Hand-over note after my visit to a builder of six-axis industrial robots.

They want a servo motor for a main joint of their arm, complete with holding brake, resolver and output pinion. They build it into new arms and stock it as a spare. They take 2,000 a year. It is a middle-priced product: they compare offers, but a stopped robot costs them more than the motor.

**Duty.** 4 N m continuous, 12 N m peak, 3,300 rpm, about 1.4 kW. Their drive gives 234 V, with 4.3 A continuous and 13 A peak. With the power off, the motor must hold 5 N m. The winding is to be insulation class F, and must open their 24 V stop chain before it overheats.

**The arm, which won't change.**
- The motor is centred in a 105 mm bore and held by four M8 screws on a 140 mm circle.
- Their 115 x 3 mm O-ring seals against our mounting face, so its groove has to be in our part.
- Their first gear is 18 mm wide, with its middle 77.5 mm in front of that face. It needs a pinion of 10 teeth, normal module 1.25, 20 degree left-hand helix and profile shift +0.5.
- The front end runs in gear oil. The rear stays dry under the arm's own cover, which leaves 170 mm behind the face, leads aside, and a circle of 175 mm.
- The arm carries the motor, so it may weigh 7.5 kg at most.

**Leads.** Two short leads at the rear: a 9-pin D-sub to their resolver board, which excites at 4 kHz, and an 8-pole power plug.

**Service.** Their fitters want to reach the brake and the rear bearing without cutting a wire.

**Our side.** We are a motor works with castings, turning and winding in house. We have no gear grinder, and tooling has to pay for itself at 2,000 a year.

## Design

Stations are in mm from the mounting face, positive toward the pinion.

**1. What the gear does to the shaft**

Ten teeth of module 1.25 at 20 degrees give a pitch diameter of 12.5/cos 20° = 13.3 mm. At 12 N m the teeth carry 12/0.00665 = 1,800 N along the pitch circle, 700 N radially and 1,800 × tan 20° = 660 N along the shaft. At 4 N m each is a third of that. These forces size the front bearing, the pinion's neck and the preload.

**2. The stator passes through the flange**

The stator is 90 mm across and 70 long, round a rotor of 48.2 over the magnets. Torque over twice the rotor's volume is 4/(2 × 0.000128) = 16 kPa continuous and 47 kPa at peak, which a magnet rotor can give without a fan.

- *Stator wholly behind the flange:* the casting is simpler. But the front end turns reach +31, so everything would move back 31 mm. The rearmost screw head, now at -152.8, would lie at -184, and the arm allows 170.
- *Stator sunk into the nose:* the stack runs from +14 to -56, and the nose also holds the end turns and the front bearing. This is chosen.

The arm's bore then limits the stator. At 90 mm the wall inside the spigot is 7.5 mm; a 100 mm stator would leave 2.5.

**3. Smooth torque from 18 slots and six poles**

With 18 slots and six poles the cogging repeats every 20 degrees. The magnets therefore lie in four rows, each 5 degrees further round. Four keyways in one rotor sheet set these steps, so one die serves all rows. The running gap is (50 - 48.8)/2 = 0.6 mm over the glass band.

Each phase has six coils of 25 turns of 0.85 mm wire. Aramid liners and wedges lap by 4 mm in each slot. Three thermistors in series, one on each phase, trip at 130 °C, 25 K under class F. Only their resistance rises, which doesn't open a 24 V chain, so a thermistor relay for the arm's cabinet is to be packed with each motor.

**4. The pinion has its own shank**

- *Teeth cut on the shaft:* one piece fewer. But the teeth are 2.7 mm deep, and a 50 mm hob needs √(2.7 × 47.3) = 11 mm to run out. From +67 that reaches +56, through the seal's track at +57 to +64.
- *Pinion on a pressed shank:* the 11 mm shank lies below the 11.4 mm root, so the hob runs out freely. This is chosen.

The shank grips on two lands, ahead of the front bearing's seat and behind it. At the least interference, 0.02 mm, they hold about 27 + 32 = 59 N m with friction at 0.12. At peak the neck sees about 180 MPa of nominal bending. Its fatigue strength at the fillet and the fit's edge is still to be worked out.

**5. Bearings that take thrust both ways**

A 6204 at +40 to +54 is fixed; a 6202 at the rear slides. Their middles are 163 mm apart and the gear lies 30.5 mm ahead of the front one, so that bearing carries 1,935 × 193/163 = 2.3 kN at peak. A threaded ring clamps its outer ring. At M49 the ring passes the 50 mm stator bore.

A wave spring presses the shaft forward with 260 N, above the 219 N of thrust at rated torque, so the shaft doesn't shuttle up to rated torque.

**6. Aluminium castings with a cored nose**

Housing, cover and resolver housing weigh about 1.8 kg in aluminium. The same shapes in iron would weigh 4.8 kg and bring the motor to 9.5 kg. The nose's room is wider than its mouth, so it needs a sand core. Gravity casting accepts one, and its die suits 2,000 a year.

At 100 K above room temperature the housing outgrows the stack by about 0.09 mm, which is the whole shrink fit. An M5 set screw in the stack's notch therefore keeps it from turning.

**7. A rear end that comes off in layers**

The brake sits in the rear cover, away from the oil. Its disc has a 36.6 mm bore and passes over the 35 mm rear bearing, so cover and brake come off together. The resolver sits in a housing of its own, centred by the rear bearing's bore. Keys and dowels bring it near its zero; it is then turned to null and locked by three dog-point screws.

**8. Oil in front, leads behind**

A 20 x 35 x 7 FKM seal closes the nose. The face groove is 2.3 mm deep and squeezes the arm's 3 mm O-ring by 23%. The cover's O-ring is squeezed by 20%.

The power lead leaves through a grommet with one hole for each wire, and a clip takes any pull. With both loose, its 125 mm of free length slides in as the cover comes off. The resolver's lead leaves through a slot open to the rear.

**How each family is made**

- Housing and rear cover: A356, gravity die cast, then machined and painted. Draft is 1.5 degrees on the outside.
- Stator and rotor sheets: M400-50A, stamped. At 280,000 of each a year, dies should pay.
- Liners and wedges: aramid paper, die cut and folded warm.
- Shaft: 42CrMo4, turned, seal track hardened, seats ground.
- Pinion: 16MnCr5, hobbed and case hardened. Only shank and fillet are ground.
- Resolver housing, balance plates and lock ring: turned from bar.
- Bought: magnets, wire, bearings, seals, brake, resolver, plugs, thermistor relay.

**Order of assembly**

1. Weld the stack, line the slots, wind two phases, tape the second one's end turns, wind the third, lace and varnish.
2. Drop the stator into the hot housing. Add set screw, front bearing and lock ring with thread lock.
3. Build the rotor: plates, sheets, magnets, band, pinion, brake hub, rear bearing. Balance it.
4. Guide the rotor in from the rear. The pinion's 16.8 mm tips pass the 20 mm bearing bore. Add shim, circlip and seal from the front.
5. Fit the brake to the cover. Draw the leads through, feed the brake 24 V so that its disc floats onto the hub, and screw the cover on.
6. Add grommet, wave spring, resolver housing and resolver. Align and lock the resolver.
7. Fit clip, sleeves and plugs, then test, label and guard the pinion. Pack the thermistor relay and its wiring diagram with the motor.

**Check against the brief**

- 4 N m continuous: to be tested; estimated 4.3 N m at 4.3 A with warm magnets. Copper loss is about 88 W, and the temperature rise is unproven.
- 12 N m peak: to be tested; estimated 12.6 N m at 13 A.
- 3,300 rpm and 1.4 kW: to be tested; 4 N m × 346 rad/s = 1.38 kW. Peak torque is expected only up to 2,900 rpm on 234 V; ask the buyer whether the arm needs it faster.
- Hold 5 N m: met by the brake's 6 N m rating. That is below peak torque, so it is a holding brake and not for routine stops. But a stop cuts its 24 V with the drive, and it must then halt the arm: the heat per stop must be calculated from the arm's inertia, which the buyer hasn't given.
- Stop chain: not met as drawn; the thermistors rise steeply in resistance at 130 °C, and the relay packed with the motor reads this. Its contact, wired into their 24 V chain, opens 155 - 130 = 25 K under class F's limit. The relay adds to the price and takes room in their cabinet, to which they haven't agreed yet. The model still lacks this relay and its wiring; both must be added. Still to be tested: at 13 A the copper loss is (13/4.3)² = 9 times that at 4.3 A, and the thermistors must follow the wire within 25 K. Class F: to be tested; wire, paper, tape and lead sleeve are rated for it, but lacing, splice and lead insulation have still to be proved in a heat run.
- 105 mm bore, 140 mm circle, O-ring: met, with a 104.96 spigot. M8 screws: missed; the 11 mm holes open to 11.8 at the spot face, so a 13 mm head bears on only 0.6 mm all round. The holes must be 9 mm. The spigot fixes the centre distance, so backlash can't be set by shifting the motor. It depends on the arm's centre distance, which we still need from the buyer.
- Gear: met; full teeth from +67 to +87 cover the gear's +68.5 to +86.5.
- Oil tightness: to be tested.
- 170 mm behind the face: met, 152.8. Circle of 175: met, 158.
- 7.5 kg: estimated 6.5, to be weighed.
- Leads: met, with both plugs and a 4 kHz resolver.
- Service without cutting: met; the cover needs 75 mm to come off, and the lead has 125. For a new brake, two pins are released from the plug.
- Cost at 2,000 a year: not costed; the tooling's return must be shown before release.

Known weak spots:

- The flanks stay as hobbed, so hardening distortion and noise must be checked.
- Peak thrust exceeds the preload by 400 N, and the shaft then moves by the bearing's play. The warm hub also lets the lock ring's clamp go, which leaves an estimated 0.015 mm of end play. Whether the joint's accuracy allows this is an open question to the buyer; if not, the preload must rise.
- At 4 N m and 3,300 rpm without pause, the front bearing carries an equivalent 1.2 kN against a rating of 12.7: (12.7/1.2)³ million turns, or about 6,000 h. The arm's real duty, not yet known to us, has to justify this; otherwise a stronger front bearing is needed.

design.py (build123d, millimetres) builds the pieces and their assembly, and ends with product, the parts list, where each made piece names the folder of its shop programs. Its other words: bodies: what moves as one, the first standing still; joins: how the copies of a body hold; joints: a tree, each at 0 in the pose drawn; loose: taken away before the rest moves; flexible: thin and springy; cables: drawn only; order: each copy with the way it comes from, and how far; show: about six seconds of the product at work; stands: false if it is held, hung or bolted down; mounted: what a wall, door or bench holds; part_of: the larger machine; in_place: wound, tied or threaded where it sits; yearly: how many are made in a year; spec: the ratings, loads, sizes and flows of such a product; drives: what moves each axis. Part 1 of 3:

FILE: design.py
"""Robot joint servo motor: six-pole synchronous motor with holding brake, resolver and helical pinion.

The motor's own frame has z along the shaft, 0 at the flange face and positive toward the pinion.
The label faces -y. Names that end in _Z are stations along the shaft.
"""

import math

from build123d import *


# ---- Housing, outside
NOSE_Z = 66
NOSE_D, NOSE_TIP_D, NOSE_EDGE_R = 103.6, 102, 7
NOSE_CROWN = 0.8  # the face falls away toward its rim
SPIGOT_D, SPIGOT_Z = 105, 11
FLANGE_W, FLANGE_CORNER_D = 130, 158
FLANGE_T, FLANGE_EDGE_T, FLANGE_BEVEL = 13.8, 10, 25  # at the parting, at the edge; degrees between them
DRAFT = 1.5
FLANGE_PCD, FLANGE_HOLE_D = 140, 11
SPOT_D, SPOT_Z, SPOT_R = 20, -11.5, 3  # a flat seat, whose radius runs out into the cast face and leaves no square rim
FLANGE_BREAK = 0.4  # on the cut edges of the flange and its holes
FACE_GROOVE_ID, FACE_GROOVE_OD, FACE_GROOVE_DEPTH = 115.8, 123.5, 2.3  # the arm's 3 mm O-ring clings to the inner wall, and is squeezed by 23%
FACE_GROOVE_DRAFT, FACE_GROOVE_STOCK = 2, 0.5  # the inner wall stays as cast; floor and outer flank are milled
FACE_GROOVE_GUTTER_W, FACE_GROOVE_GUTTER_DEPTH = 0.6, 0.1  # cast at the inner wall's foot, so that the cutter leaves no ledge under the ring
FACE_GROOVE_FLANK_R = 5  # a narrow end mill can't reach past the nose, so a form cutter rounds the outer flank
COLLAR_D, COLLAR_Z = 111, -15.5
BARREL_D = 104
BAND_D, BAND_Z, BAND_FOOT_Z = 111.4, -79.5, -75.5
JOINT_Z = -85
PAD_W, PAD_Y, PAD_Z, PAD_R, PAD_FLANK = 63, 54, -47, 3, 8
RIB_X, RIB_Y, RIB_R, RIB_RAMP, RIB_FLANK = 25.5, 52, 6, 6.5, 30
BLEND_R, EDGE_R, COLLAR_R = 4, 1.5, 1.2

# ---- Housing, inside
REGISTER_D, REGISTER_L = 100, 5.5
STATOR_LEAD_D, STATOR_SHOULDER_D, STATOR_SHOULDER_L = 90.6, 87, 4
NOSE_ROOM_D, NOSE_WALL_Z = 92, 59
HUB_D, HUB_ROOT_D, HUB_Z = 57, 66, 34  # thicker toward the riser
WEB_COUNT, WEB_T, WEB_Z, WEB_R = 6, 5, 42, 2
SEAL_SHAFT_D, SEAL_D, SEAL_W, SEAL_Z = 20, 35, 7, 57  # DIN 3760 A 20 x 35 x 7
SEAL_STOP_D, SEAL_STOP_Z, RELIEF_D = 32, 55, 41
FRONT_BORE, FRONT_D, FRONT_W, FRONT_Z = 20, 47, 14, 40  # bearing 6204
RING_D, RING_PITCH, RING_BORE, RING_LAND_D, RING_EDGE = 49, 1, 32, 41, 0.7  # the M49 x 1 ring that clamps the 6204 passes through the stator's bore
RING_HOLES, RING_HOLE_D, RING_PCD = 4, 4, 39  # for a tubular pin driver
RING_RELIEF_D, RING_RELIEF_W, RING_CLEAR = 49.5, 1.6, 0.5  # the ring bears on the bearing's outer ring alone
DOWEL_D, DOWEL_L, DOWEL_SUNK, DOWEL_PLAY = 2.5, 10, 6, 0.1  # ISO 2338: one clocks the cover, one the resolver housing
COVER_DOWEL = (19.5, -49.6)
COVER_SCREW_D, COVER_SCREW_L, COVER_THREAD_L = 5, 25, 15
LOCK_ANGLE, LOCK_D, LOCK_L, LOCK_DEPTH = 270, 5, 10, 2  # set screw under the label: keys the stator when the warm housing eases its grip
LEAD_IN = 0.5

# ---- Rear cover
COVER_BAND_D, COVER_BAND_Z = 110.6, -92
COVER_D, COVER_Z, COVER_EDGE = 104, -126, 0.8
LUG_W, LUG_Y, LUG_Z, LUG_R = 62, 58.5, -97, 4
SCALLOP_R, SCALLOP_WALL = 9.6, 5
COVER_SPIGOT_L, COVER_ROOM_D, COVER_WALL_Z = 5, 93.4, -120
ORING_ID, ORING_CORD, ORING_GROOVE_D, ORING_GROOVE_W = 97, 1.5, 97.6, 2
COVER_HUB_D, BRAKE_Z, BRAKE_PILOT_D, BRAKE_PILOT_L = 49, -110, 42, 1.5
BOSS_D, COVER_WEB_T, CORE_DRAFT = 11, 4.5, 2
REAR_BORE, REAR_D, REAR_W = 15, 35, 11  # bearing 6202
WAVE_OD, WAVE_ID, WAVE_T, WAVE_TURNS, WAVE_H = 34.6, 29, 0.4, 4, 2.9  # nested turns, 5.2 high when free: 260 N, against the pinion's rated thrust of 219 N
WAVE_PRELOAD = 0.15  # of its 2.3 of preload, this much is drawn into each seat
EXIT_R, EXIT_ANGLE, EXIT_D, EXIT_WALL, EXIT_POCKET_D = 38, 150, 12, 3, 15
CHANNEL_R, CHANNEL_W, CHANNEL_RIB_T, CHANNEL_RIB_R, CHANNEL_Z = 42.4, 16, 3.5, 40.5, -88  # two ribs guide the stator's lead past the brake to the exit
CLIP_ANGLE, CLIP_SCREW_R, CLIP_REACH = 90, 36, 8.5  # a P-clip on the rear face takes a pull off the power lead
CLIP_BORE, CLIP_W, CLIP_T = 5.7, 6.4, 1
EARTH_R, EARTH_ANGLE, EARTH_Z, EARTH_THREAD_L = 36, 208, -115, 6.5
TERMINAL_T, LOCK_WASHER_T = 0.75, 0.5

# ---- Resolver and its housing
TURRET_D, TURRET_Z = 50, -149.5
TURRET_FLANGE_D, TURRET_FLANGE_T, TURRET_PILOT_L, TURRET_BORE = 64, 5, 2, 28.5
TURRET_PCD, TURRET_ANGLE, TURRET_RELIEF_R = 57, 50, 9.5  # three screws
SLOT_ANGLE, SLOT_W, SLOT_Z = 260, 7.5, -136  # open to the rear: the leads slide in, and the resolver turns 3 degrees each way
LEAD_HOLE_W, LEAD_HOLE_L, LEAD_HOLE_DEPTH = 5, 6.8, 1.5  # in the resolver's case
SET_ANGLE, SET_D, SET_PITCH, SET_L, SET_DOG_D, SET_DOG_L = 80, 2.5, 0.45, 8, 1.5, 1.5  # ISO 4028: three dog points bear on the floor of the clamp groove
RESOLVER_D, RESOLVER_L, RESOLVER_BORE, RESOLVER_Z = 36.8, 16, 9.52, -133  # frameless size 15
RESOLVER_ROTOR_D, RESOLVER_GAP = 20, 0.3
WASHER_ID, WASHER_OD, WASHER_T = 4.3, 12, 1.6  # DIN 7349 M4
RESOLVER_GROOVE_D, RESOLVER_GROOVE_W, RESOLVER_LAND = 34.3, 2, 2.4
END_KEY_W, END_KEY_L, END_KEY_DEPTH, END_KEY_HUB_DEPTH, END_KEY_Z = 2, 8, 1.2, 1, -138.5  # DIN 6885 A 2 x 2 x 8 clocks the resolver to the magnets

# ---- Stator
STATOR_D, STATOR_BORE, SHEET_T, SHEETS, STACK_Z = 90, 50, 0.5, 140, 14
SLOTS, TOOTH_W, SLOT_TOP, SLOT_BOTTOM, SLOT_R, SLOT_MOUTH = 18, 4.6, 26.2, 38.5, 3, 2.2
WELD_NOTCHES, WELD_NOTCH_D = 6, 3
LINER_T, LINER_CUFF, LINER_TOP, VARNISH_T = 0.25, 2.5, 26.5, 0.03
WEDGE_T, WEDGE_FOLD_X, WEDGE_END = 0.3, 28.25, 30.5  # its legs lie inside the liner's: 4 of creepage from wire to tooth
END_TURN_R = {"U": 39.9, "V": 34.7, "W": 29.5}  # the phase drawn in first lies outermost
END_TURN_W, END_TURN_LOW, END_TURN_HIGH, END_TURN_EDGE_R = 5, 10, 17, 1.5  # 3 clear of the earthed hub
PHASE_TAPE_T = 0.25  # round the middle phase's end turns, which parts it from both others
LEAD_SLEEVE_D, LEAD_SLEEVE_T, LEAD_SLEEVE_BEND_R, LEAD_SLEEVE_Z = 5.3, 0.4, 7, -111
LACE_T, LACE_W = 0.3, 1.5
BEAD_D, BEAD_L = 2.6, 7
SPLICE_D, SPLICE_L = 3.6, 9

# ---- Rotor
CORE_D, CORE_HOLE_D, CORE_HOLE_PCD = 42, 4, 32
CORE_KEY_W, CORE_KEY_H, CORE_KEY_DEPTH, CORE_KEYWAY_R = 6, 4, 2.5, 13.7  # DIN 6885-3 B 6 x 4 x 70
CORE_KEYWAY_RIBS = (0, 1, 2, 5)
SPACER_RIB_W, SPACER_RIB_H = 3.5, 0.8  # six ribs on the core's rim locate the magnets
POLES, MAGNET_ROWS, MAGNET_ARC, MAGNET_D, MAGNET_SKEW = 6, 4, 50, 48.2, 5
GLUE_T, TAPE_T = 0.05, 0.3
PLATE_D, PLATE_BORE, PLATE_T = 47, 24, 4
SHAFT_Z, SHAFT_NOSE_D, SHAFT_NOSE_L = 67, 18, 2.5
SHAFT_COLLAR_D, SHAFT_REAR_D, SHAFT_NECK_D = 28, 23.5, 13
SHAFT_CLIP_D, SHAFT_CLIP_T, SHAFT_CLIP_SLOT = 19, 1.2, 1.3  # DIN 471 20 x 1.2
SHIM_D, SHIM_T = 28, 1  # DIN 988, picked to leave the circlip no end play
KEY_W, KEY_L, KEY_DEPTH, KEY_HUB_DEPTH = 6, 14, 3.5, 2.8  # DIN 6885 A 6 x 6 x 14
END_THREAD_L = 11
TEETH, MODULE, HELIX, SHIFT, PRESSURE_ANGLE = 10, 1.25, -20, 0.5, 20
TIP_CUT = 0.1  # of the module: leaves a tip land of 0.58, with a soft core under the case
PINION_L, PINION_CHAMFER, CENTRE_D = 21, 1, 4.2
SHANK_D, SHANK_L, SHANK_GRIP_L = 11, 42, 10  # tight ahead of the bearing's seat and behind it; under it the shank is a pilot
SHANK_R, SOCKET_CHAMFER = 1, 1.2  # the shank bends most where it meets the teeth; the socket's mouth clears that fillet
TAIL_D, TAIL_L = 10, 13  # the shank's thinner end passes the first fit, and is tight under the shaft's collar
GUARD_D, GUARD_WALL, GUARD_L, GUARD_TRAVEL = 19, 1.3, 20, 30

# ---- Fits, on the diameter
CORE_PRESS, PLATE_PRESS, SHANK_PRESS, SHRINK, BEARING_FIT = 0.04, 0.08, 0.04, 0.09, 0.01  # tight
SLIP, REGISTER_PLAY, PILOT_PLAY, REAR_PLAY = 0.04, 0.06, 0.01, 0.01  # loose

# ---- Brake
BRAKE_D, BRAKE_BORE, BRAKE_PCD = 76, 36, 66
BRAKE_BODY_L, BRAKE_GAP, ARMATURE_T, DISC_T, END_PLATE_T = 17.8, 0.2, 4, 4, 3
DISC_D, BRAKE_NOTCH_W, SPACER_D, BRAKE_EDGE = 59, 8, 6, 0.6  # the spacers keep the loose disc within its lead-in
COIL_ID, COIL_OD, COIL_L = 43, 57, 13
BRAKE_SPRING_D, BRAKE_SPRING_L, BRAKE_SCREW_L, BRAKE_THREAD_L = 5, 12, 25, 8.5
SPLINE_COUNT, SPLINE_D, SPLINE_ROOT_D, SPLINE_L = 24, 40, 36.5, 7.2  # the disc passes over the rear bearing when the cover is drawn off
BRAKE_HUB_BORE, BRAKE_HUB_D, BRAKE_HUB_L, BRAKE_HUB_Z = 20, 30, 17, -80
BRAKE_LEAD_ANGLE = 180

# ---- Label and plugs
LABEL_L, LABEL_W, LABEL_T, LABEL_R, LABEL_Z = 56, 19.5, 0.15, 1.5, -30
DSUB_L, DSUB_W, DSUB_T, DSUB_HOLES, DSUB_HOLE_D = 30.8, 12.5, 0.8, 25, 3.1  # IEC 60807 shell size E
DSUB_MOUTH_L, DSUB_MOUTH_W, DSUB_SHELL_T, DSUB_SHELL_H, DSUB_COLLAR_H, DSUB_BACK = 16.9, 8.3, 0.45, 6, 4, 9
DSUB_PITCH, DSUB_ROWS = 2.77, 2.84
PLUG_W, PLUG_T, PLUG_L, PLUG_BLADE, PLUG_PITCH = 21, 12, 22, 9, 5
PLUG_KEY_W, PLUG_KEY_H = 1.4, 1.6  # two ribs inside one blade let it mate one way only
PLUG_PIN_L, EARTH_PIN, EARTH_PIN_L = 7, 7, 8.5  # earth makes first and breaks last
# The power lead's wires by pin: diameter, and place in the bundle (outward, across)
POWER_WIRES = {8: (2, (1.03, 1.03)), 4: (2, (1.03, -1.03)), 3: (2, (-1.03, -1.03)), 7: (2, (-1.03, 1.03)),
               2: (1.2, (-2.25, 0)), 6: (1.2, (0, 2.25)), 1: (0.9, (2.05, 0)), 5: (0.9, (0, -2.05))}
STATOR_WIRES = {8: (0.6, 1), 4: (0.6, -1), 3: (-1.15, 0), 1: (1.7, 0), 5: (-0.85, -1.45)}  # their places in the lead sleeve
GROMMET_D, GROMMET_FLANGE_T, GROMMET_SPREAD = 16, 2, 1.4  # a hole for each wire

# ---- Sizes that follow from the others
STACK_L = SHEETS * SHEET_T
STACK_END_Z = STACK_Z - STACK_L
END_TURN_Z = STACK_END_Z - END_TURN_HIGH
MAGNET_PITCH = STACK_L / MAGNET_ROWS
CORE_SEAT_D = PLATE_BORE + PLATE_PRESS
CORE_BORE = CORE_SEAT_D - CORE_PRESS
SLOT_FLOOR_R = RESOLVER_D / 2 - 1
PITCH_D = TEETH * MODULE / math.cos(math.radians(HELIX))
TIP_D = PITCH_D + 2 * MODULE * (1 + SHIFT - TIP_CUT)
ROOT_D = PITCH_D - 2 * MODULE * (1.25 - SHIFT)
FRONT_SEAT_D, REAR_SEAT_D = FRONT_D - BEARING_FIT, REAR_D + REAR_PLAY  # M6 and H6
FRONT_SEAT_Z = FRONT_Z + RING_CLEAR
RING_T = FRONT_Z - HUB_Z
FRONT_CLIP_Z = FRONT_Z + FRONT_W + SHIM_T + SHAFT_CLIP_T - SHAFT_CLIP_SLOT  # where the groove begins
ROW_TURNS = [(row - (MAGNET_ROWS - 1) / 2) * MAGNET_SKEW for row in range(MAGNET_ROWS)]
CORE_KEYWAYS = [360 * rib / POLES - turn for rib, turn in zip(CORE_KEYWAY_RIBS, ROW_TURNS)]  # each row's sheets go on by their own keyway, which skews the ribs
SOCKET_Z = SHAFT_Z - SHANK_L - 2  # where the pinion's socket ends in the drill's point
SOCKET_STEP_Z = SOCKET_Z + TAIL_L
WAVE_Z = COVER_Z + TURRET_PILOT_L
REAR_Z = WAVE_Z + WAVE_H
SHAFT_END_Z = RESOLVER_Z - RESOLVER_L + 0.5
KEY_Z = BRAKE_HUB_Z - BRAKE_HUB_L / 2
ORING_Z = JOINT_Z + COVER_SPIGOT_L / 2 - 0.3
LEAD_Z = RESOLVER_Z - RESOLVER_L / 2
SET_Z = RESOLVER_Z - RESOLVER_LAND - RESOLVER_GROOVE_W / 2
ARMATURE_Z = BRAKE_Z + BRAKE_BODY_L + BRAKE_GAP
SLOT_PITCH = 360 / SLOTS
FOLD_X = (SLOT_BOTTOM + TOOTH_W / 2) / (1 + math.sin(math.radians(SLOT_PITCH / 2)))  # the liner's fold touches both teeth and the slot's floor
FOLD_R = SLOT_BOTTOM - FOLD_X - VARNISH_T
WEDGE_INSET = LINER_T + 2 * VARNISH_T
WEDGE_R = WEDGE_FOLD_X * math.sin(math.radians(SLOT_PITCH / 2)) - TOOTH_W / 2 - WEDGE_INSET
FACE_GROOVE_FLARE = FACE_GROOVE_FLANK_R - math.sqrt(FACE_GROOVE_FLANK_R**2 - FACE_GROOVE_DEPTH**2)
FACE_GROOVE_FLOOR_ID = FACE_GROOVE_ID + 2 * FACE_GROOVE_FLARE  # the cutter stays off the cast wall
LEAN = math.tan(math.radians(DRAFT))
COVER_END_D = COVER_D - 2 * (LUG_Z - COVER_Z) * LEAN
FLANGE_CORNER = math.sqrt(FLANGE_CORNER_D**2 - FLANGE_W**2) / 2
RIDGE = FLANGE_W / 2 + FLANGE_CORNER * LEAN  # two flats rise to the parting line
COVER_SCREWS = [(x, y) for x in (-RIB_X, RIB_X) for y in (-RIB_Y, RIB_Y)]
UP = (Align.CENTER, Align.CENTER, Align.MIN)
DOWN = (Align.CENTER, Align.CENTER, Align.MAX)


def polar(r, angle, z=0.0):
    return Vector(r * math.cos(math.radians(angle)), r * math.sin(math.radians(angle)), z)


def circle_of(d, count, first=0):
    """Evenly spaced (x, y) on a circle."""
    return [tuple(polar(d / 2, first + 360 * k / count))[:2] for k in range(count)]


FLANGE_HOLES = circle_of(FLANGE_PCD, 4, 45)
BRAKE_SCREWS = circle_of(BRAKE_PCD, 3)
TURRET_SCREWS = circle_of(TURRET_PCD, 3, TURRET_ANGLE)
EXIT_AT = tuple(polar(EXIT_R, EXIT_ANGLE))[:2]
EARTH_AT = tuple(polar(EARTH_R, EARTH_ANGLE))[:2]
CLIP_SCREW_AT = tuple(polar(CLIP_SCREW_R, CLIP_ANGLE))[:2]
TURRET_DOWEL = (TURRET_PCD / 2, 0)
SET_ANGLES = [(SET_ANGLE + 120 * k) % 360 for k in range(3)]


def outline(corners, plane=Plane.XY):
    """A face from corners (u, v), or (u, v, radius) where the corner is rounded."""
    with BuildSketch(plane) as face:
        with BuildLine():
            Polyline(*[c[:2] for c in corners], close=True)
        make_face()
        for u, v, radius in (c for c in corners if len(c) == 3):
            fillet(face.vertices().sort_by_distance((u, v, 0))[0], radius)
    return face.sketch


def section(corners):
    """Half the section of a round piece, from corners (diameter, z) or (diameter, z, radius)."""
    return outline([(c[0] / 2, *c[1:]) for c in corners], Plane.XZ)


def ring_section(inner, outer, low, high, edge=0.0):
    """Half the section of a plain ring with broken edges."""
    if not edge:
        return section([(inner, low), (outer, low), (outer, high), (inner, high)])
    return section([(inner, low + edge), (inner + 2 * edge, low), (outer - 2 * edge, low), (outer, low + edge),
                    (outer, high - edge), (outer - 2 * edge, high), (inner + 2 * edge, high), (inner, high - edge)])


def tapped_hole(d, pitch, length):
    """A blind tapped hole below z = 0: countersink, thread, tap drill and its point."""
    core, depth = d - pitch, length + 2 * pitch
    with BuildPart() as hole:
        revolve(section([(0, 0), (d + 0.6, 0), (d, -0.3), (d, -length), (core, -length), (core, -depth), (0, -depth - 0.18 * core)]), Axis.Z)
    return hole.part


def dowel_hole(tight):
    """A blind hole below z = 0: reamed for the dowel's tight end, or drilled for its free end."""
    d, depth = (DOWEL_D - 0.1, DOWEL_SUNK + 1.2) if tight else (DOWEL_D + DOWEL_PLAY, DOWEL_L - DOWEL_SUNK + 1)
    seat = [(DOWEL_D, -0.3), (DOWEL_D, -DOWEL_SUNK - 0.5), (d, -DOWEL_SUNK - 0.5)] if tight else [(d, DOWEL_PLAY / 2 - 0.3)]
    with BuildPart() as hole:
        revolve(section([(0, 0), (DOWEL_D + 0.6, 0), *seat, (d, -depth), (0, -depth - 0.18 * d)]), Axis.Z)
    return hole.part


# ======================================================================== Housing

def housing_flange():
    """The flange: drafted from the parting at y = 0, and bevelled along its four flats."""
    half, reach = FLANGE_W / 2, FLANGE_CORNER_D / 2 + 1
    rise = math.tan(math.radians(FLANGE_BEVEL))
    with BuildPart() as flange:
        with BuildSketch() as plan:
            Polygon((RIDGE, 0), (RIDGE - half * LEAN, half), (half * LEAN - RIDGE, half), (-RIDGE, 0),
                    (half * LEAN - RIDGE, -half), (RIDGE - half * LEAN, -half), align=None)
            Circle(FLANGE_CORNER_D / 2, mode=Mode.INTERSECT)
            fillet(plan.vertices().filter_by(lambda v: abs(v.Y) > 1), 2 * EDGE_R)
        extrude(amount=-FLANGE_T)
        back = FLANGE_T - reach * LEAN
        extrude(outline([(-reach, 1), (-reach, -back), (0, -FLANGE_T), (reach, -back), (reach, 1)], Plane.YZ), reach, both=True, mode=Mode.INTERSECT)
        for plane, edge in ((Plane.YZ, half), (Plane.XZ, RIDGE)):
            for side in (-1, 1):
                wedge = [(side * (edge + 2), 2 * rise - FLANGE_EDGE_T), (side * (edge + 2), -FLANGE_EDGE_T - 12 * rise), (side * (edge - 12), -FLANGE_EDGE_T - 12 * rise)]
                extrude(outline(wedge, plane), reach, both=True, mode=Mode.SUBTRACT)
    return flange.part


def barrel_section(ribs):
    """The barrel with its two label pads or its four screw ribs, blended into it."""
    foot = PAD_W / 2 + RIB_Y * LEAN
    with BuildSketch() as shape:
        if ribs:
            top, slope = RIB_Y + RIB_R, math.tan(math.radians(RIB_FLANK))
            crest = RIB_X - RIB_R * math.tan(math.radians(45 - RIB_FLANK / 2))
            rib = [(foot - top * LEAN, top, RIB_R - 0.3), (crest, top, RIB_R - 0.3), (crest - 16 * slope, top - 16)]
            right = [(x, -y, *r) for x, y, *r in rib[::-1]] + [(foot, 0)] + rib
            add(outline(right + [(-x, -y, *r) for x, y, *r in right]))
        else:
            top = foot - PAD_Y * LEAN
            foot = top + PAD_Y * math.tan(math.radians(PAD_FLANK))
            add(outline([(foot, 0), (top, PAD_Y, PAD_R), (-top, PAD_Y, PAD_R), (-foot, 0), (-top, -PAD_Y, PAD_R), (top, -PAD_Y, PAD_R)]))
        Circle(BARREL_D / 2)
        fillet(shape.vertices().filter_by(lambda v: abs(math.hypot(v.X, v.Y) - BARREL_D / 2) < 0.01 and abs(v.Y) > 1), BLEND_R)
    return shape.sketch


def housing_body():
    """The housing's outside, solid."""
    with BuildPart() as body:
        revolve(section([(0, NOSE_Z), (SEAL_D + 2, NOSE_Z), (NOSE_TIP_D, NOSE_Z - NOSE_CROWN, NOSE_EDGE_R), (NOSE_D, SPIGOT_Z + 1.2),
                         (SPIGOT_D - SLIP, SPIGOT_Z), (SPIGOT_D - SLIP, 0, 0.8), (COLLAR_D, 0), (COLLAR_D, COLLAR_Z + 0.4, 1),
                         (BARREL_D, COLLAR_Z, 2), (BARREL_D, BAND_FOOT_Z, 3), (BAND_D, BAND_Z, 3), (BAND_D, JOINT_Z), (0, JOINT_Z)]), Axis.Z)
        add(housing_flange())
        with BuildPart() as pads:
            extrude(barrel_section(ribs=False).moved(Location((0, 0, -FLANGE_EDGE_T))), PAD_Z + FLANGE_EDGE_T - 1, dir=(0, 0, 1))
            slope = [(-PAD_Y - 1, 0), (-PAD_Y - 1, PAD_Z + 0.1), (-PAD_Y / 2, PAD_Z - 0.9), (PAD_Y / 2, PAD_Z - 0.9), (PAD_Y + 1, PAD_Z + 0.1), (PAD_Y + 1, 0)]
            extrude(outline(slope, Plane.YZ), BARREL_D, both=True, mode=Mode.INTERSECT)
        with BuildPart() as ribs:
            extrude(barrel_section(ribs=True).moved(Location((0, 0, JOINT_Z))), PAD_Z - JOINT_Z, dir=(0, 0, 1))
            top = RIB_Y + RIB_R
            for side in (-1, 1):
                ramp = [(side * (PAD_Y - 1), PAD_Z), (side * (top + 0.1), PAD_Z), (side * (top + 0.1), PAD_Z - RIB_RAMP)]
                extrude(outline(ramp, Plane.YZ), BARREL_D, both=True, mode=Mode.SUBTRACT)
        behind_flange = body.edges().filter_by_position(Axis.Z, -FLANGE_T, -FLANGE_EDGE_T)
        fillet(behind_flange.filter_by(lambda e: abs(math.hypot((e @ 0.5).X, (e @ 0.5).Y) - COLLAR_D / 2) < 0.01 and abs((e @ 0.5).X) > PAD_W / 2 + 2 and e.length > 10), COLLAR_R)
    return body.part


def nose_room():
    """The cored room round the front bearing's hub, between the webs."""
    with BuildPart() as room:
        revolve(section([(HUB_D, HUB_Z), (HUB_ROOT_D, NOSE_WALL_Z, 3), (NOSE_ROOM_D - 1, NOSE_WALL_Z, 3), (NOSE_ROOM_D, STACK_Z + STATOR_SHOULDER_L + 2.5),
                         (STATOR_SHOULDER_D - 5, STACK_Z + STATOR_SHOULDER_L - 2.5), (0, STACK_Z + STATOR_SHOULDER_L - 2.5), (0, HUB_Z)]), Axis.Z)
        with BuildSketch(Plane.XY.offset(WEB_Z)):
            with PolarLocations((HUB_D + NOSE_ROOM_D) / 4, WEB_COUNT, 90):
                Rectangle((NOSE_ROOM_D - HUB_D) / 2 + 4, WEB_T)
        extrude(amount=NOSE_Z - WEB_Z, mode=Mode.SUBTRACT)
        flanks = room.faces().filter_by(GeomType.PLANE).filter_by(lambda f: abs(f.normal_at().Z) < 0.01)
        fillet(flanks.edges().filter_by(lambda e: e.center().Z > WEB_Z + 0.1), WEB_R)
    return room.part


def cast_groove(top):
    """Half the section of the O-ring's groove as the die forms it, up to the station top."""
    floor, lean = FACE_GROOVE_STOCK - FACE_GROOVE_DEPTH, 2 * math.tan(math.radians(FACE_GROOVE_DRAFT))
    outer, foot, wide = FACE_GROOVE_OD - 2 * FACE_GROOVE_STOCK, -FACE_GROOVE_DEPTH - FACE_GROOVE_GUTTER_DEPTH, 2 * FACE_GROOVE_GUTTER_W
    return section([(FACE_GROOVE_ID - (top - foot) * lean, top), (FACE_GROOVE_ID, foot, 0.3), (FACE_GROOVE_ID + wide, foot), (FACE_GROOVE_ID + 2 * wide, floor),
                    (outer, floor, 0.5), (outer + (top - floor) * lean, top)])


def milled_groove():
    """Half the section of what the form cutter takes from that groove."""
    middle, width, r = (FACE_GROOVE_OD + FACE_GROOVE_FLOOR_ID) / 4, (FACE_GROOVE_OD - FACE_GROOVE_FLOOR_ID) / 2, FACE_GROOVE_FLANK_R
    with BuildSketch(Plane.XZ) as groove:
        with Locations((middle, -FACE_GROOVE_DEPTH)):
            Rectangle(width + r, FACE_GROOVE_DEPTH, align=(Align.CENTER, Align.MIN))
            with GridLocations(width + 2 * r, 0, 2, 1):
                Circle(r, mode=Mode.SUBTRACT)
    return groove.sketch


def flange_hole():
    """A screw hole through the flange, countersunk at both mouths, with its spot face behind."""
    mouth, spot, behind = FLANGE_HOLE_D + 2 * FLANGE_BREAK, SPOT_D + 2 * SPOT_R, -FLANGE_T - SPOT_R
    with BuildPart() as hole:
        revolve(section([(0, 0), (mouth, 0), (FLANGE_HOLE_D, -FLANGE_BREAK), (FLANGE_HOLE_D, SPOT_Z + FLANGE_BREAK), (mouth, SPOT_Z),
                         (spot, SPOT_Z, SPOT_R), (spot, behind), (0, behind)]), Axis.Z)
    return hole.part


def radial_plane(angle, r, z):
    """A plane that faces outward at that angle, with its x along the shaft."""
    return Plane(polar(r, angle, z), x_dir=(0, 0, 1), z_dir=polar(1, angle))


def make_housing():
    with BuildPart() as housing:
        add(housing_body())
        add(nose_room(), mode=Mode.SUBTRACT)
        step = JOINT_Z + REGISTER_L
        revolve(section([(0, JOINT_Z), (REGISTER_D + 1, JOINT_Z), (REGISTER_D, JOINT_Z + 1), (REGISTER_D, step), (STATOR_LEAD_D + 1, step),
                         (STATOR_LEAD_D, step + LEAD_IN), (STATOR_LEAD_D, STACK_END_Z - 2), (STATOR_D - SHRINK, STACK_END_Z - 1), (STATOR_D - SHRINK, STACK_Z),
                         (STATOR_SHOULDER_D, STACK_Z), (STATOR_SHOULDER_D, HUB_Z - 1), (RING_D + 0.6, HUB_Z - 1), (RING_D + 0.6, HUB_Z), (RING_D, HUB_Z + 0.3),
                         (RING_D, FRONT_SEAT_Z), (RING_D - RING_PITCH, FRONT_SEAT_Z), (FRONT_SEAT_D, FRONT_SEAT_Z + 1),
                         (FRONT_SEAT_D, FRONT_Z + FRONT_W), (RELIEF_D, FRONT_Z + FRONT_W), (RELIEF_D, SEAL_STOP_Z), (SEAL_STOP_D, SEAL_STOP_Z), (SEAL_STOP_D, SEAL_Z),
                         (SEAL_D, SEAL_Z), (SEAL_D, NOSE_Z - 1.5), (SEAL_D + 2, NOSE_Z), (0, NOSE_Z)]), Axis.Z, mode=Mode.SUBTRACT)
        revolve(ring_section(FRONT_D, RING_RELIEF_D, FRONT_SEAT_Z - RING_RELIEF_W, FRONT_SEAT_Z), Axis.Z, mode=Mode.SUBTRACT)
        revolve(cast_groove(0), Axis.Z, mode=Mode.SUBTRACT)
        revolve(milled_groove(), Axis.Z, mode=Mode.SUBTRACT)
        with Locations(*FLANGE_HOLES):
            add(flange_hole(), mode=Mode.SUBTRACT)
        flange_face = housing.faces().filter_by(Plane.XY).filter_by_position(Axis.Z, -0.1, 0.1).sort_by(SortBy.AREA)[-1]
        chamfer(flange_face.outer_wire().edges(), FLANGE_BREAK)
        corner = SPOT_Z + FLANGE_BREAK  # the corners are broken where the spot faces run out through them
        revolve(section([(FLANGE_CORNER_D + 2, corner + 1), (FLANGE_CORNER_D + 2, corner - 2), (FLANGE_CORNER_D - 4, corner - 2)]), Axis.Z, mode=Mode.SUBTRACT)
        with Locations(*[Location((x, y, JOINT_Z), (180, 0, 0)) for x, y in COVER_SCREWS]):
            add(tapped_hole(COVER_SCREW_D, 0.8, COVER_THREAD_L), mode=Mode.SUBTRACT)
        with Locations(radial_plane(LOCK_ANGLE, PAD_Y, LABEL_Z).location):
            Cylinder(LOCK_D / 2, LOCK_L, align=DOWN, mode=Mode.SUBTRACT)
        with Locations(Location((*COVER_DOWEL, JOINT_Z), (180, 0, 0))):
            add(dowel_hole(tight=True), mode=Mode.SUBTRACT)
    return housing.part


def make_bearing_lock_ring():
    """Screwed into the hub with 40 N m, it clamps the front bearing's outer ring against its shoulder with about 5 kN.

    The warm aluminium hub lets that clamp go, so the ring is set with high-strength thread-locking compound for 150 C.
    """
    edge = RING_EDGE
    with BuildPart() as ring:
        revolve(section([(RING_BORE, LEAD_IN), (RING_BORE + 2 * LEAD_IN, 0), (RING_D - 2 * edge, 0), (RING_D, edge), (RING_D, RING_T - edge), (RING_D - 2 * edge, RING_T),
                         (RING_LAND_D, RING_T), (RING_LAND_D - 2 * RING_CLEAR, RING_T - RING_CLEAR), (RING_BORE, RING_T - RING_CLEAR)]), Axis.Z)
        with PolarLocations(RING_PCD / 2, RING_HOLES):
            Cylinder(RING_HOLE_D / 2, RING_T, align=UP, mode=Mode.SUBTRACT)
    return ring.part


# ======================================================================== Rear cover

def cover_body(back=COVER_Z):
    """The cover's outside behind the joint, solid: band, two lugs, and the drum with four scallops for the screws."""
    with BuildPart() as body:
        revolve(section([(0, JOINT_Z), (COVER_BAND_D + 0.4, JOINT_Z), (COVER_BAND_D, COVER_BAND_Z, 3), (COVER_D + 0.6, LUG_Z), (0, LUG_Z)]), Axis.Z)
        with BuildSketch(Plane.XY.offset(JOINT_Z)):
            RectangleRounded(LUG_W + 0.6, 2 * LUG_Y + 0.6, LUG_R)
        extrude(amount=LUG_Z - JOINT_Z, taper=DRAFT)
        fillet(body.edges().filter_by(lambda e: abs(abs(e.center().X) - LUG_W / 2) < 1 and abs(e.center().Y) < COVER_D / 2 - 2 and e.bounding_box().size.Z > 0.1), EDGE_R)
        with BuildSketch(Plane.XY.offset(LUG_Z)) as drum:
            Circle(COVER_D / 2)
            with Locations(*COVER_SCREWS):
                Circle(SCALLOP_R, mode=Mode.SUBTRACT)
            fillet(drum.vertices().filter_by(lambda v: abs(v.Y) > 1 and abs(math.hypot(v.X, v.Y) - COVER_D / 2) < 0.01), EDGE_R)
        extrude(amount=back - LUG_Z - 1, taper=DRAFT)
        split(bisect_by=Plane.XY.offset(back))
    return body.part


def cover_room(stock=0.0):
    """The room for the brake, less the hub, bosses and webs that stand on its floor; stock raises the faces that are machined."""
    top, lean = JOINT_Z + COVER_SPIGOT_L + stock, math.tan(math.radians(CORE_DRAFT))
    deep, seat = top - COVER_WALL_Z, BRAKE_Z + stock - COVER_WALL_Z
    with BuildPart() as room:
        revolve(section([(0, top), (COVER_ROOM_D + 2 * stock * LEAN, top), (COVER_ROOM_D - 2 * (deep - stock) * LEAN, COVER_WALL_Z, 2),
                         (COVER_HUB_D + 2 * (seat - stock) * lean, COVER_WALL_Z, 2), (COVER_HUB_D - 2 * stock * lean, BRAKE_Z + stock), (0, BRAKE_Z + stock)]), Axis.Z)
        with Locations(*[(x, y, COVER_WALL_Z) for x, y in COVER_SCREWS]):
            Cone(SCALLOP_R + SCALLOP_WALL + 0.5, SCALLOP_R + SCALLOP_WALL + 0.5 - deep * LEAN, deep, align=UP, mode=Mode.SUBTRACT)
        with Locations(*[(x, y, COVER_WALL_Z) for x, y in BRAKE_SCREWS]):
            Cone(BOSS_D / 2 + (seat - stock) * lean, BOSS_D / 2 - stock * lean, seat, align=UP, mode=Mode.SUBTRACT)
        with BuildSketch(Plane.XY.offset(COVER_WALL_Z)):
            with PolarLocations((COVER_HUB_D + BRAKE_PCD) / 4 - 1, 3):
                Rectangle((BRAKE_PCD - COVER_HUB_D) / 2 + 2, COVER_WEB_T)
        extrude(amount=BRAKE_Z - COVER_WALL_Z - 2, taper=CORE_DRAFT, mode=Mode.SUBTRACT)
        with Locations((*EARTH_AT, COVER_WALL_Z)):
            Cone(BOSS_D / 2 - 0.5, BOSS_D / 2 - 1, EARTH_Z + stock - COVER_WALL_Z, align=UP, mode=Mode.SUBTRACT)
        with BuildSketch(Plane.XY.offset(COVER_WALL_Z)):
            with Locations(Rot(0, 0, EXIT_ANGLE) * Pos(COVER_ROOM_D / 2, 0)):
                with GridLocations(0, CHANNEL_W + CHANNEL_RIB_T + 2, 1, 2):
                    RectangleRounded(COVER_ROOM_D - 2 * CHANNEL_RIB_R + 3, CHANNEL_RIB_T + 1.6, 2)
        extrude(amount=CHANNEL_Z - COVER_WALL_Z, taper=DRAFT, mode=Mode.SUBTRACT)
        with Locations((*EXIT_AT, COVER_Z + EXIT_WALL)):
            Cone(EXIT_POCKET_D / 2 - 0.3, EXIT_POCKET_D / 2, COVER_WALL_Z - COVER_Z, align=UP)
    return room.part


def make_rear_cover():
    top, d = JOINT_Z + COVER_SPIGOT_L, REGISTER_D - REGISTER_PLAY
    with BuildPart() as cover:
        add(cover_body())
        revolve(section([(0, JOINT_Z), (d, JOINT_Z), (d, top - LEAD_IN), (d - 1, top), (0, top)]), Axis.Z)
        revolve(ring_section(ORING_GROOVE_D, d + 1, ORING_Z - ORING_GROOVE_W / 2, ORING_Z + ORING_GROOVE_W / 2), Axis.Z, mode=Mode.SUBTRACT)
        add(cover_room(), mode=Mode.SUBTRACT)
        pilot, d = BRAKE_Z + BRAKE_PILOT_L, BRAKE_PILOT_D - SLIP
        revolve(section([(0, BRAKE_Z), (d, BRAKE_Z), (d, pilot - 0.3), (d - 0.6, pilot), (0, pilot)]), Axis.Z)
        revolve(section([(0, pilot), (REAR_D + 1, pilot), (REAR_SEAT_D, pilot - LEAD_IN), (REAR_SEAT_D, COVER_Z + LEAD_IN), (REAR_D + 1, COVER_Z), (0, COVER_Z)]), Axis.Z, mode=Mode.SUBTRACT)
        revolve(section([(COVER_END_D - 2 * COVER_EDGE, COVER_Z), (COVER_END_D + 2, COVER_Z), (COVER_END_D + 2, COVER_Z + COVER_EDGE + 1)]), Axis.Z, mode=Mode.SUBTRACT)
        with Locations(*[(x, y, JOINT_Z) for x, y in COVER_SCREWS]):
            Cylinder((COVER_SCREW_D + 0.5) / 2, JOINT_Z - LUG_Z, align=DOWN, mode=Mode.SUBTRACT)
        with Locations(*[(x, y, BRAKE_Z) for x, y in BRAKE_SCREWS]):
            add(tapped_hole(4, 0.7, BRAKE_THREAD_L), mode=Mode.SUBTRACT)
        with Locations((*EARTH_AT, EARTH_Z)):
            add(tapped_hole(4, 0.7, EARTH_THREAD_L), mode=Mode.SUBTRACT)
        with Locations((*COVER_DOWEL, JOINT_Z)):
            add(dowel_hole(tight=False), mode=Mode.SUBTRACT)
        with Locations(Location((*TURRET_DOWEL, COVER_Z), (180, 0, 0))):
            add(dowel_hole(tight=True), mode=Mode.SUBTRACT)
        with Locations(*[(x, y, COVER_Z) for x, y in (*TURRET_SCREWS, CLIP_SCREW_AT)]):
            Cylinder(1.5, COVER_WALL_Z - COVER_Z + 1, align=UP, mode=Mode.SUBTRACT)
        with Locations((*EXIT_AT, COVER_Z)):
            Cylinder(EXIT_D / 2, EXIT_WALL, align=UP, mode=Mode.SUBTRACT)
    return cover.part


def make_resolver_housing():
    """Seat of the resolver, and cap of the rear bearing, whose bore centres it."""
    back, pilot, seat = COVER_Z - TURRET_FLANGE_T, REAR_D - SLIP, RESOLVER_D + SLIP
    with BuildPart() as turret:
        revolve(section([(TURRET_BORE, WAVE_Z), (pilot - 0.6, WAVE_Z), (pilot, WAVE_Z - 0.3), (pilot, COVER_Z), (TURRET_FLANGE_D, COVER_Z),
                         (TURRET_FLANGE_D, back + 0.3), (TURRET_FLANGE_D - 0.6, back), (TURRET_D, back), (TURRET_D, TURRET_Z + LEAD_IN), (TURRET_D - 1, TURRET_Z),
                         (seat + 1, TURRET_Z), (seat, TURRET_Z + LEAD_IN), (seat, RESOLVER_Z), (TURRET_BORE, RESOLVER_Z)]), Axis.Z)
        with Locations(*[(x, y, COVER_Z) for x, y in TURRET_SCREWS]):
            Cylinder(1.7, TURRET_FLANGE_T, align=DOWN, mode=Mode.SUBTRACT)
        with Locations((*TURRET_DOWEL, COVER_Z)):
            Cylinder((DOWEL_D + DOWEL_PLAY) / 2, TURRET_FLANGE_T, align=DOWN, mode=Mode.SUBTRACT)
        with Locations((*EXIT_AT, COVER_Z)):  # clears the grommet
            Cylinder(TURRET_RELIEF_R, TURRET_FLANGE_T, align=DOWN, mode=Mode.SUBTRACT)
        with BuildSketch(radial_plane(SLOT_ANGLE, TURRET_D / 2, TURRET_Z)):
            SlotOverall(2 * (SLOT_Z - TURRET_Z), SLOT_W)
        extrude(amount=SLOT_FLOOR_R - TURRET_D / 2, mode=Mode.SUBTRACT)
        with Locations(*[radial_plane(a, RESOLVER_D / 2 - 1, SET_Z).location for a in SET_ANGLES]):
            Cylinder(SET_D / 2, SET_L + 1, align=UP, mode=Mode.SUBTRACT)
    return turret.part


# ======================================================================== Stator

def slot_half_width(x, inset=0.0):
    """Half a slot's width at x along it, between parallel teeth."""
    half = math.radians(SLOT_PITCH / 2)
    return x * math.tan(half) - (TOOTH_W / 2 + inset) / math.cos(half)


def slot_corners(top, bottom, top_r, bottom_r, inset=0.0):
    """The corners of a slot that lies along +x, inset from the teeth."""
    side = [(top, slot_half_width(top, inset), top_r), (bottom, slot_half_width(bottom, inset), bottom_r)]
    return [(x, -y, r) for x, y, r in side] + side[::-1]


SLOT_CORNERS = slot_corners(SLOT_TOP, SLOT_BOTTOM, 0.3, SLOT_R)


def make_stator_lamination():
    with BuildPart() as sheet:
        with BuildSketch():
            Circle(STATOR_D / 2)
            Circle(STATOR_BORE / 2, mode=Mode.SUBTRACT)
            with PolarLocations(0, SLOTS):
                add(outline(SLOT_CORNERS), mode=Mode.SUBTRACT)
            with PolarLocations(STATOR_BORE / 2, SLOTS):
                Rectangle(4, SLOT_MOUTH, mode=Mode.SUBTRACT)
            with PolarLocations(STATOR_D / 2, WELD_NOTCHES, SLOT_PITCH / 2):
                Circle(WELD_NOTCH_D / 2, mode=Mode.SUBTRACT)
            with PolarLocations(STATOR_D / 2, 1, LOCK_ANGLE):
                RectangleRounded(2 * LOCK_DEPTH, LOCK_D + 0.2, 0.3, mode=Mode.SUBTRACT)
        extrude(amount=SHEET_T)
    return sheet.part


def make_slot_liner():
    """A strip of aramid paper with one round fold; its legs reach up to the tips of the teeth."""
    with BuildPart() as liner:
        with BuildSketch(Plane.XY.offset(-LINER_CUFF)):
            for inset, mode in ((0, Mode.ADD), (LINER_T, Mode.SUBTRACT)):
                tangent = Vector(FOLD_X, 0) + polar(FOLD_R - inset, 90 + SLOT_PITCH / 2)
                half = slot_half_width(LINER_TOP, VARNISH_T + inset)
                with BuildLine() as rim:
                    legs = Polyline((tangent.X, tangent.Y), (LINER_TOP, half), (LINER_TOP, -half), (tangent.X, -tangent.Y))
                    ThreePointArc(legs @ 1, (FOLD_X + FOLD_R - inset, 0), legs @ 0)
                make_face(rim.edges(), mode=mode)
        extrude(amount=STACK_L + 2 * LINER_CUFF)
    return liner.part


def make_slot_wedge():
    """A U of aramid paper that shuts the slot's mouth and laps the liner's legs from inside."""
    with BuildPart() as wedge:
        with BuildSketch(Plane.XY.offset(-LINER_CUFF)):
            for inset, mode in ((0, Mode.ADD), (WEDGE_T, Mode.SUBTRACT)):
                tangent = Vector(WEDGE_FOLD_X, 0) + polar(WEDGE_R - inset, 90 + SLOT_PITCH / 2)
                half = slot_half_width(WEDGE_END, WEDGE_INSET + inset)
                with BuildLine() as rim:
                    legs = Polyline((tangent.X, -tangent.Y), (WEDGE_END, -half), (WEDGE_END, half), (tangent.X, tangent.Y))
                    ThreePointArc(legs @ 1, (WEDGE_FOLD_X - WEDGE_R + inset, 0), legs @ 0)
                make_face(rim.edges(), mode=mode)
        extrude(amount=STACK_L + 2 * LINER_CUFF)
    return wedge.part


def end_turn_section(phase, low, taped=False):
    """Half the section of a ring of end turns above the station low. With its tape, the middle ring fills the room between the other two."""
    width, inset = END_TURN_W, 0
    if phase == "V":
        width, inset = END_TURN_R["U"] - END_TURN_R["W"] - END_TURN_W, 0 if taped else PHASE_TAPE_T
    inner, outer, edge = 2 * (END_TURN_R[phase] + inset) - width, 2 * (END_TURN_R[phase] - inset) + width, END_TURN_EDGE_R - inset
    low, high = low + inset, low + END_TURN_HIGH - END_TURN_LOW - inset
    return section([(inner, low, edge), (outer, low, edge), (outer, high, edge), (inner, high, edge)])


def neck_corners(phase):
    """Where the wires of one slot enter their ring."""
    r = END_TURN_R[phase]
    reach, wide = END_TURN_W / 2 - 0.5, 0.135 * r
    return [(r - reach, -wide, 1), (r + reach - 0.2, -wide, 1), (r + reach - 0.2, wide, 1), (r - reach, wide, 1)]

def make_winding(phase):
    """One phase: six coils in series fill every third slot. Wire, coils and end turns are drawn as one solid"""
    r, half, neck = END_TURN_R[phase], STACK_L / 2, neck_corners(phase)
    nose, bottom, bottom_r = WEDGE_R - WEDGE_T, SLOT_BOTTOM - WEDGE_INSET - 0.4, FOLD_R - LINER_T - 0.35
    in_wedge = slot_corners(WEDGE_FOLD_X - nose + 0.2, bottom - 0.2, nose - 0.15, bottom_r - 0.3, WEDGE_INSET + WEDGE_T + VARNISH_T)
    in_liner = slot_corners(WEDGE_END + 0.2, bottom, 0.3, bottom_r, WEDGE_INSET)
    level = lambda z: Plane.XY.offset(half + z)
    with BuildPart() as side:
        with BuildSketch():
            add(outline(in_wedge))
            add(outline(in_liner))
        extrude(amount=half + LINER_CUFF + 0.3)
        loft([outline(in_wedge, level(LINER_CUFF + 0.3)), outline(neck, level(END_TURN_LOW - 0.3))], ruled=True)
        extrude(outline(neck, level(END_TURN_LOW - 0.3)), 3)
    with BuildPart() as winding:
        revolve(end_turn_section(phase, half + END_TURN_LOW), Axis.Z)
        with PolarLocations(0, POLES):
            add(side.part)
            with Locations(Location((r, 0, half + END_TURN_HIGH + 0.5), (45, 0, 0))):  # where two coils part
                Box(END_TURN_W + 2, 4.5, 4.5, mode=Mode.SUBTRACT)
        mirror(about=Plane.XY)
    return winding.part


def make_phase_tape():
    """Half-lapped tape round one ring of the middle phase, from z = 0; it is open only where the wires come up from their slots."""
    with BuildPart() as tape:
        revolve(end_turn_section("V", 0, taped=True), Axis.Z)
        revolve(end_turn_section("V", 0), Axis.Z, mode=Mode.SUBTRACT)
        with BuildSketch():
            with PolarLocations(0, POLES):
                add(outline(neck_corners("V")))
        extrude(amount=2 * END_TURN_EDGE_R, mode=Mode.SUBTRACT)
    return tape.part


def lead_sleeve_path():
    """From its bed on the outer ring, round a bend and straight to the rear."""
    bed, bend = END_TURN_Z - LEAD_SLEEVE_D / 2, LEAD_SLEEVE_BEND_R
    corner = polar(CHANNEL_R, EXIT_ANGLE, bed)
    along = (corner - polar(END_TURN_R["U"], EXIT_ANGLE - 16, bed)).normalized()
    first, last = corner - along * bend, corner - Vector(0, 0, bend)
    return Wire([Edge.make_line(first - along * 5, first), Edge.make_tangent_arc(first, along, last), Edge.make_line(last, polar(CHANNEL_R, EXIT_ANGLE, LEAD_SLEEVE_Z))])


def make_lead_sleeve():
    """Glass sleeving round the stator's five leads. Varnished with the stator, it stands stiff and keeps them off the brake."""
    path = lead_sleeve_path()
    with BuildPart() as sleeve:
        with BuildSketch(Plane(path @ 0, z_dir=path % 0)):
            Circle(LEAD_SLEEVE_D / 2)
            Circle(LEAD_SLEEVE_D / 2 - LEAD_SLEEVE_T, mode=Mode.SUBTRACT)
        sweep(path=path)
    return sleeve.part


def make_lacing():
    """One turn of tape round the three rings of end turns."""
    wide, high = END_TURN_R["U"] - END_TURN_R["W"] + END_TURN_W, END_TURN_HIGH - END_TURN_LOW
    with BuildPart() as lacing:
        with BuildSketch(Plane.XZ):
            RectangleRounded(wide + 2 * LACE_T, high + 2 * LACE_T, 1.4 + LACE_T)
            RectangleRounded(wide, high, 1.4, mode=Mode.SUBTRACT)
        extrude(amount=LACE_W / 2, both=True)
    return lacing.part


def make_capsule(d, length):
    """A sleeved thermistor bead or splice, along y, with a flat where it is bedded in varnish."""
    with BuildPart() as capsule:
        Cylinder(d / 2, length, rotation=(90, 0, 0))
        fillet(capsule.edges().filter_by(GeomType.CIRCLE), d / 4)
        split(bisect_by=Plane.XY.offset(0.4 * d), keep=Keep.BOTTOM)
    return capsule.part


# ======================================================================== Rotor

def make_shaft():
    front, core, rear, end = FRONT_BORE + BEARING_FIT, CORE_SEAT_D, REAR_BORE + BEARING_FIT, RESOLVER_BORE - 0.02
    hub, clip, hub_end, plate_end = BRAKE_HUB_BORE - 0.02, FRONT_CLIP_Z, BRAKE_HUB_Z - BRAKE_HUB_L, STACK_END_Z - PLATE_T
    socket, step = SOCKET_Z, SOCKET_STEP_Z
    with BuildPart() as shaft:
        revolve(section([
            (0, socket - 2.9), (TAIL_D - 0.3, socket), (TAIL_D - 0.3, socket + 1), (TAIL_D, socket + 1), (TAIL_D, step - 0.2),
            (SHANK_D - 0.3, step), (SHANK_D - 0.3, step + 1), (SHANK_D, step + 1), (SHANK_D, SHAFT_Z - SOCKET_CHAMFER), (SHANK_D + 2 * SOCKET_CHAMFER, SHAFT_Z),
            (SHAFT_NOSE_D, SHAFT_Z), (SEAL_SHAFT_D - SLIP, SHAFT_Z - SHAFT_NOSE_L), (SEAL_SHAFT_D - SLIP, clip + SHAFT_CLIP_SLOT),
            (SHAFT_CLIP_D, clip + SHAFT_CLIP_SLOT), (SHAFT_CLIP_D, clip), (front, clip), (front, FRONT_Z),
            (SHAFT_COLLAR_D - 1, FRONT_Z), (SHAFT_COLLAR_D, FRONT_Z - LEAD_IN), (SHAFT_COLLAR_D, STACK_Z + PLATE_T),
            (core, STACK_Z + PLATE_T), (core, plate_end - 1), (SHAFT_REAR_D, plate_end - 2), (SHAFT_REAR_D, BRAKE_HUB_Z),
            (hub, BRAKE_HUB_Z), (hub, hub_end), (SHAFT_CLIP_D, hub_end), (SHAFT_CLIP_D, hub_end - SHAFT_CLIP_SLOT), (hub, hub_end - SHAFT_CLIP_SLOT),
            (hub, REAR_Z + REAR_W + 0.4), (hub - 0.8, REAR_Z + REAR_W), (rear, REAR_Z + REAR_W), (rear, REAR_Z - 0.5), (SHAFT_NECK_D, REAR_Z - 2.5),
            (SHAFT_NECK_D, RESOLVER_Z), (end, RESOLVER_Z), (end, SHAFT_END_Z + LEAD_IN), (end - 1, SHAFT_END_Z), (0, SHAFT_END_Z)]), Axis.Z)
        with BuildSketch(radial_plane(0, BRAKE_HUB_BORE / 2, KEY_Z)):
            SlotOverall(KEY_L, KEY_W)
        extrude(amount=-KEY_DEPTH, mode=Mode.SUBTRACT)
        with BuildSketch(radial_plane(0, core / 2, STACK_Z - STACK_L / 2)):
            SlotCenterToCenter(STACK_L, CORE_KEY_W)
        extrude(amount=-CORE_KEY_DEPTH, mode=Mode.SUBTRACT)
        with BuildSketch(radial_plane(0, end / 2, END_KEY_Z)):
            SlotOverall(END_KEY_L, END_KEY_W)
        extrude(amount=-END_KEY_DEPTH, mode=Mode.SUBTRACT)
        with Locations(Location((0, 0, SHAFT_END_Z), (180, 0, 0))):
            add(tapped_hole(4, 0.7, END_THREAD_L), mode=Mode.SUBTRACT)
    return shaft.part


def pinion_teeth():
    """The pinion's transverse section: involute flanks, and a fillet down to the root."""
    alpha = math.atan(math.tan(math.radians(PRESSURE_ANGLE)) / math.cos(math.radians(HELIX)))
    base, involute = PITCH_D / 2 * math.cos(alpha), lambda a: math.tan(a) - a
    at_base = (math.pi / 2 + 2 * SHIFT * math.tan(math.radians(PRESSURE_ANGLE))) / TEETH + involute(alpha)
    radii = [base + 0.05 + (TIP_D / 2 + 0.1 - base - 0.05) * (k / 5) ** 1.5 for k in range(6)]
    flank = [(r, math.degrees(at_base - involute(math.acos(base / r)))) for r in radii]
    pitch = 360 / TEETH
    with BuildSketch() as teeth:
        with BuildLine():
            for k in range(TEETH):
                rising = [polar(r, k * pitch - a) for r, a in flank]
                falling = [polar(r, k * pitch + a) for r, a in flank[::-1]]
                Spline(*rising)
                Line(rising[-1], falling[0])
                Spline(*falling)
                ThreePointArc(falling[-1], polar(ROOT_D / 2, (k + 0.5) * pitch), polar(flank[0][0], (k + 1) * pitch - flank[0][1]))
        make_face()
    return teeth.face()


def make_pinion():
    """A helical pinion on a stepped shank with two tight lands; its teeth stand on z = 0, and their gaps run out through the fillet."""
    hobbed = PINION_L + SHANK_R
    twist = math.degrees(hobbed * math.tan(math.radians(HELIX)) / (PITCH_D / 2))
    shank, pilot, tail, step = SHANK_D + SHANK_PRESS, SHANK_D - PILOT_PLAY, TAIL_D + SHANK_PRESS, TAIL_L - SHANK_L
    centre_l = CENTRE_D / 2 / math.tan(math.radians(30))
    with BuildPart() as pinion:
        add(Solid.extrude_linear_with_rotation(pinion_teeth(), (0, 0, 0), (0, 0, hobbed), twist).moved(Location((0, 0, -SHANK_R))))
        revolve(section([(shank, -SHANK_GRIP_L), (shank, 0, SHANK_R), (TIP_D, 0), (TIP_D, PINION_L - PINION_CHAMFER), (TIP_D - 2 * PINION_CHAMFER - 1, PINION_L + 0.5),
                         (TIP_D + 2, PINION_L + 0.5), (TIP_D + 2, -SHANK_GRIP_L)]), Axis.Z, mode=Mode.SUBTRACT)
        revolve(section([(0, -SHANK_R), (shank, -SHANK_R), (shank, -SHANK_GRIP_L), (pilot, -SHANK_GRIP_L - LEAD_IN), (pilot, step), (tail, step - LEAD_IN),
                         (tail, 1.5 - SHANK_L), (tail - 1, -SHANK_L), (0, -SHANK_L)]), Axis.Z)
        with Locations(Location((0, 0, PINION_L)), Location((0, 0, -SHANK_L), (180, 0, 0))):  # 60 degree centre holes
            Cone(0, CENTRE_D / 2, centre_l, align=DOWN, mode=Mode.SUBTRACT)
    return pinion.part


def make_rotor_lamination():
    with BuildPart() as sheet:
        with BuildSketch():
            Circle(CORE_D / 2)
            Circle(CORE_BORE / 2, mode=Mode.SUBTRACT)
            with PolarLocations(CORE_D / 2, POLES):
                RectangleRounded(2 * SPACER_RIB_H, SPACER_RIB_W, 0.3)
            with Locations(*[Rot(0, 0, angle) for angle in CORE_KEYWAYS]):
                with Locations((CORE_KEYWAY_R, 0)):
                    RectangleRounded(CORE_KEY_H, CORE_KEY_W + SLIP, 0.3, align=(Align.MAX, Align.CENTER), mode=Mode.SUBTRACT)
            with PolarLocations(CORE_HOLE_PCD / 2, POLES, 180 / POLES):
                Circle(CORE_HOLE_D / 2, mode=Mode.SUBTRACT)
        extrude(amount=SHEET_T)
    return sheet.part


def make_ring(inner, outer, length, edge=0.0):
    with BuildPart() as ring:
        revolve(ring_section(inner, outer, 0, length, edge), Axis.Z)
    return ring.part


def make_balance_plate():
    return make_ring(PLATE_BORE, PLATE_D, PLATE_T, LEAD_IN)


def make_pinion_guard():
    return make_ring(GUARD_D - 2 * GUARD_WALL, GUARD_D, GUARD_L)


def make_magnet():
    with BuildPart() as magnet:
        revolve(ring_section(CORE_D + 2 * GLUE_T, MAGNET_D, GLUE_T, MAGNET_PITCH - GLUE_T), Axis.Z, MAGNET_ARC)
        chamfer(magnet.edges().filter_by(Axis.Z).filter_by(lambda e: math.hypot(e.center().X, e.center().Y) > MAGNET_D / 2 - 0.1), 0.8)
    return magnet.part


def make_label():
    with BuildPart() as label:
        with BuildSketch():
            RectangleRounded(LABEL_L, LABEL_W, LABEL_R)
        extrude(amount=LABEL_T)
    return label.part


# ======================================================================== Brake, drawn without current: the springs clamp the disc

def make_brake_body():
    with BuildPart() as body:
        revolve(section([(BRAKE_BORE, BRAKE_PILOT_L + 0.5), (BRAKE_PILOT_D, BRAKE_PILOT_L + 0.5), (BRAKE_PILOT_D, 0), (BRAKE_D - 3, 0), (BRAKE_D, 1.5),
                         (BRAKE_D, BRAKE_BODY_L), (BRAKE_BORE + 2 * BRAKE_EDGE, BRAKE_BODY_L), (BRAKE_BORE, BRAKE_BODY_L - BRAKE_EDGE)]), Axis.Z)
        revolve(ring_section(COIL_ID, COIL_OD, BRAKE_BODY_L - COIL_L, BRAKE_BODY_L), Axis.Z, mode=Mode.SUBTRACT)
        with Locations(*BRAKE_SCREWS):
            Cylinder(2.25, BRAKE_BODY_L, align=UP, mode=Mode.SUBTRACT)
        with Locations(*[(x, y, BRAKE_BODY_L + BRAKE_GAP) for x, y in circle_of(BRAKE_PCD, 6, 30)]):
            Cylinder(BRAKE_SPRING_D / 2 + 0.1, BRAKE_SPRING_L, align=DOWN, mode=Mode.SUBTRACT)
        with Locations((0, 0, BRAKE_BODY_L)):  # three spacers carry the end plate and guide the armature
            with PolarLocations(BRAKE_PCD / 2, 3, 60):
                Cylinder(SPACER_D / 2, BRAKE_GAP + ARMATURE_T + DISC_T, align=UP)
        with Locations(polar(COIL_OD / 2 + 1, BRAKE_LEAD_ANGLE)):  # way out for the leads
            Cylinder(2.2, BRAKE_BODY_L - COIL_L + 2, align=UP, mode=Mode.SUBTRACT)
    return body.part
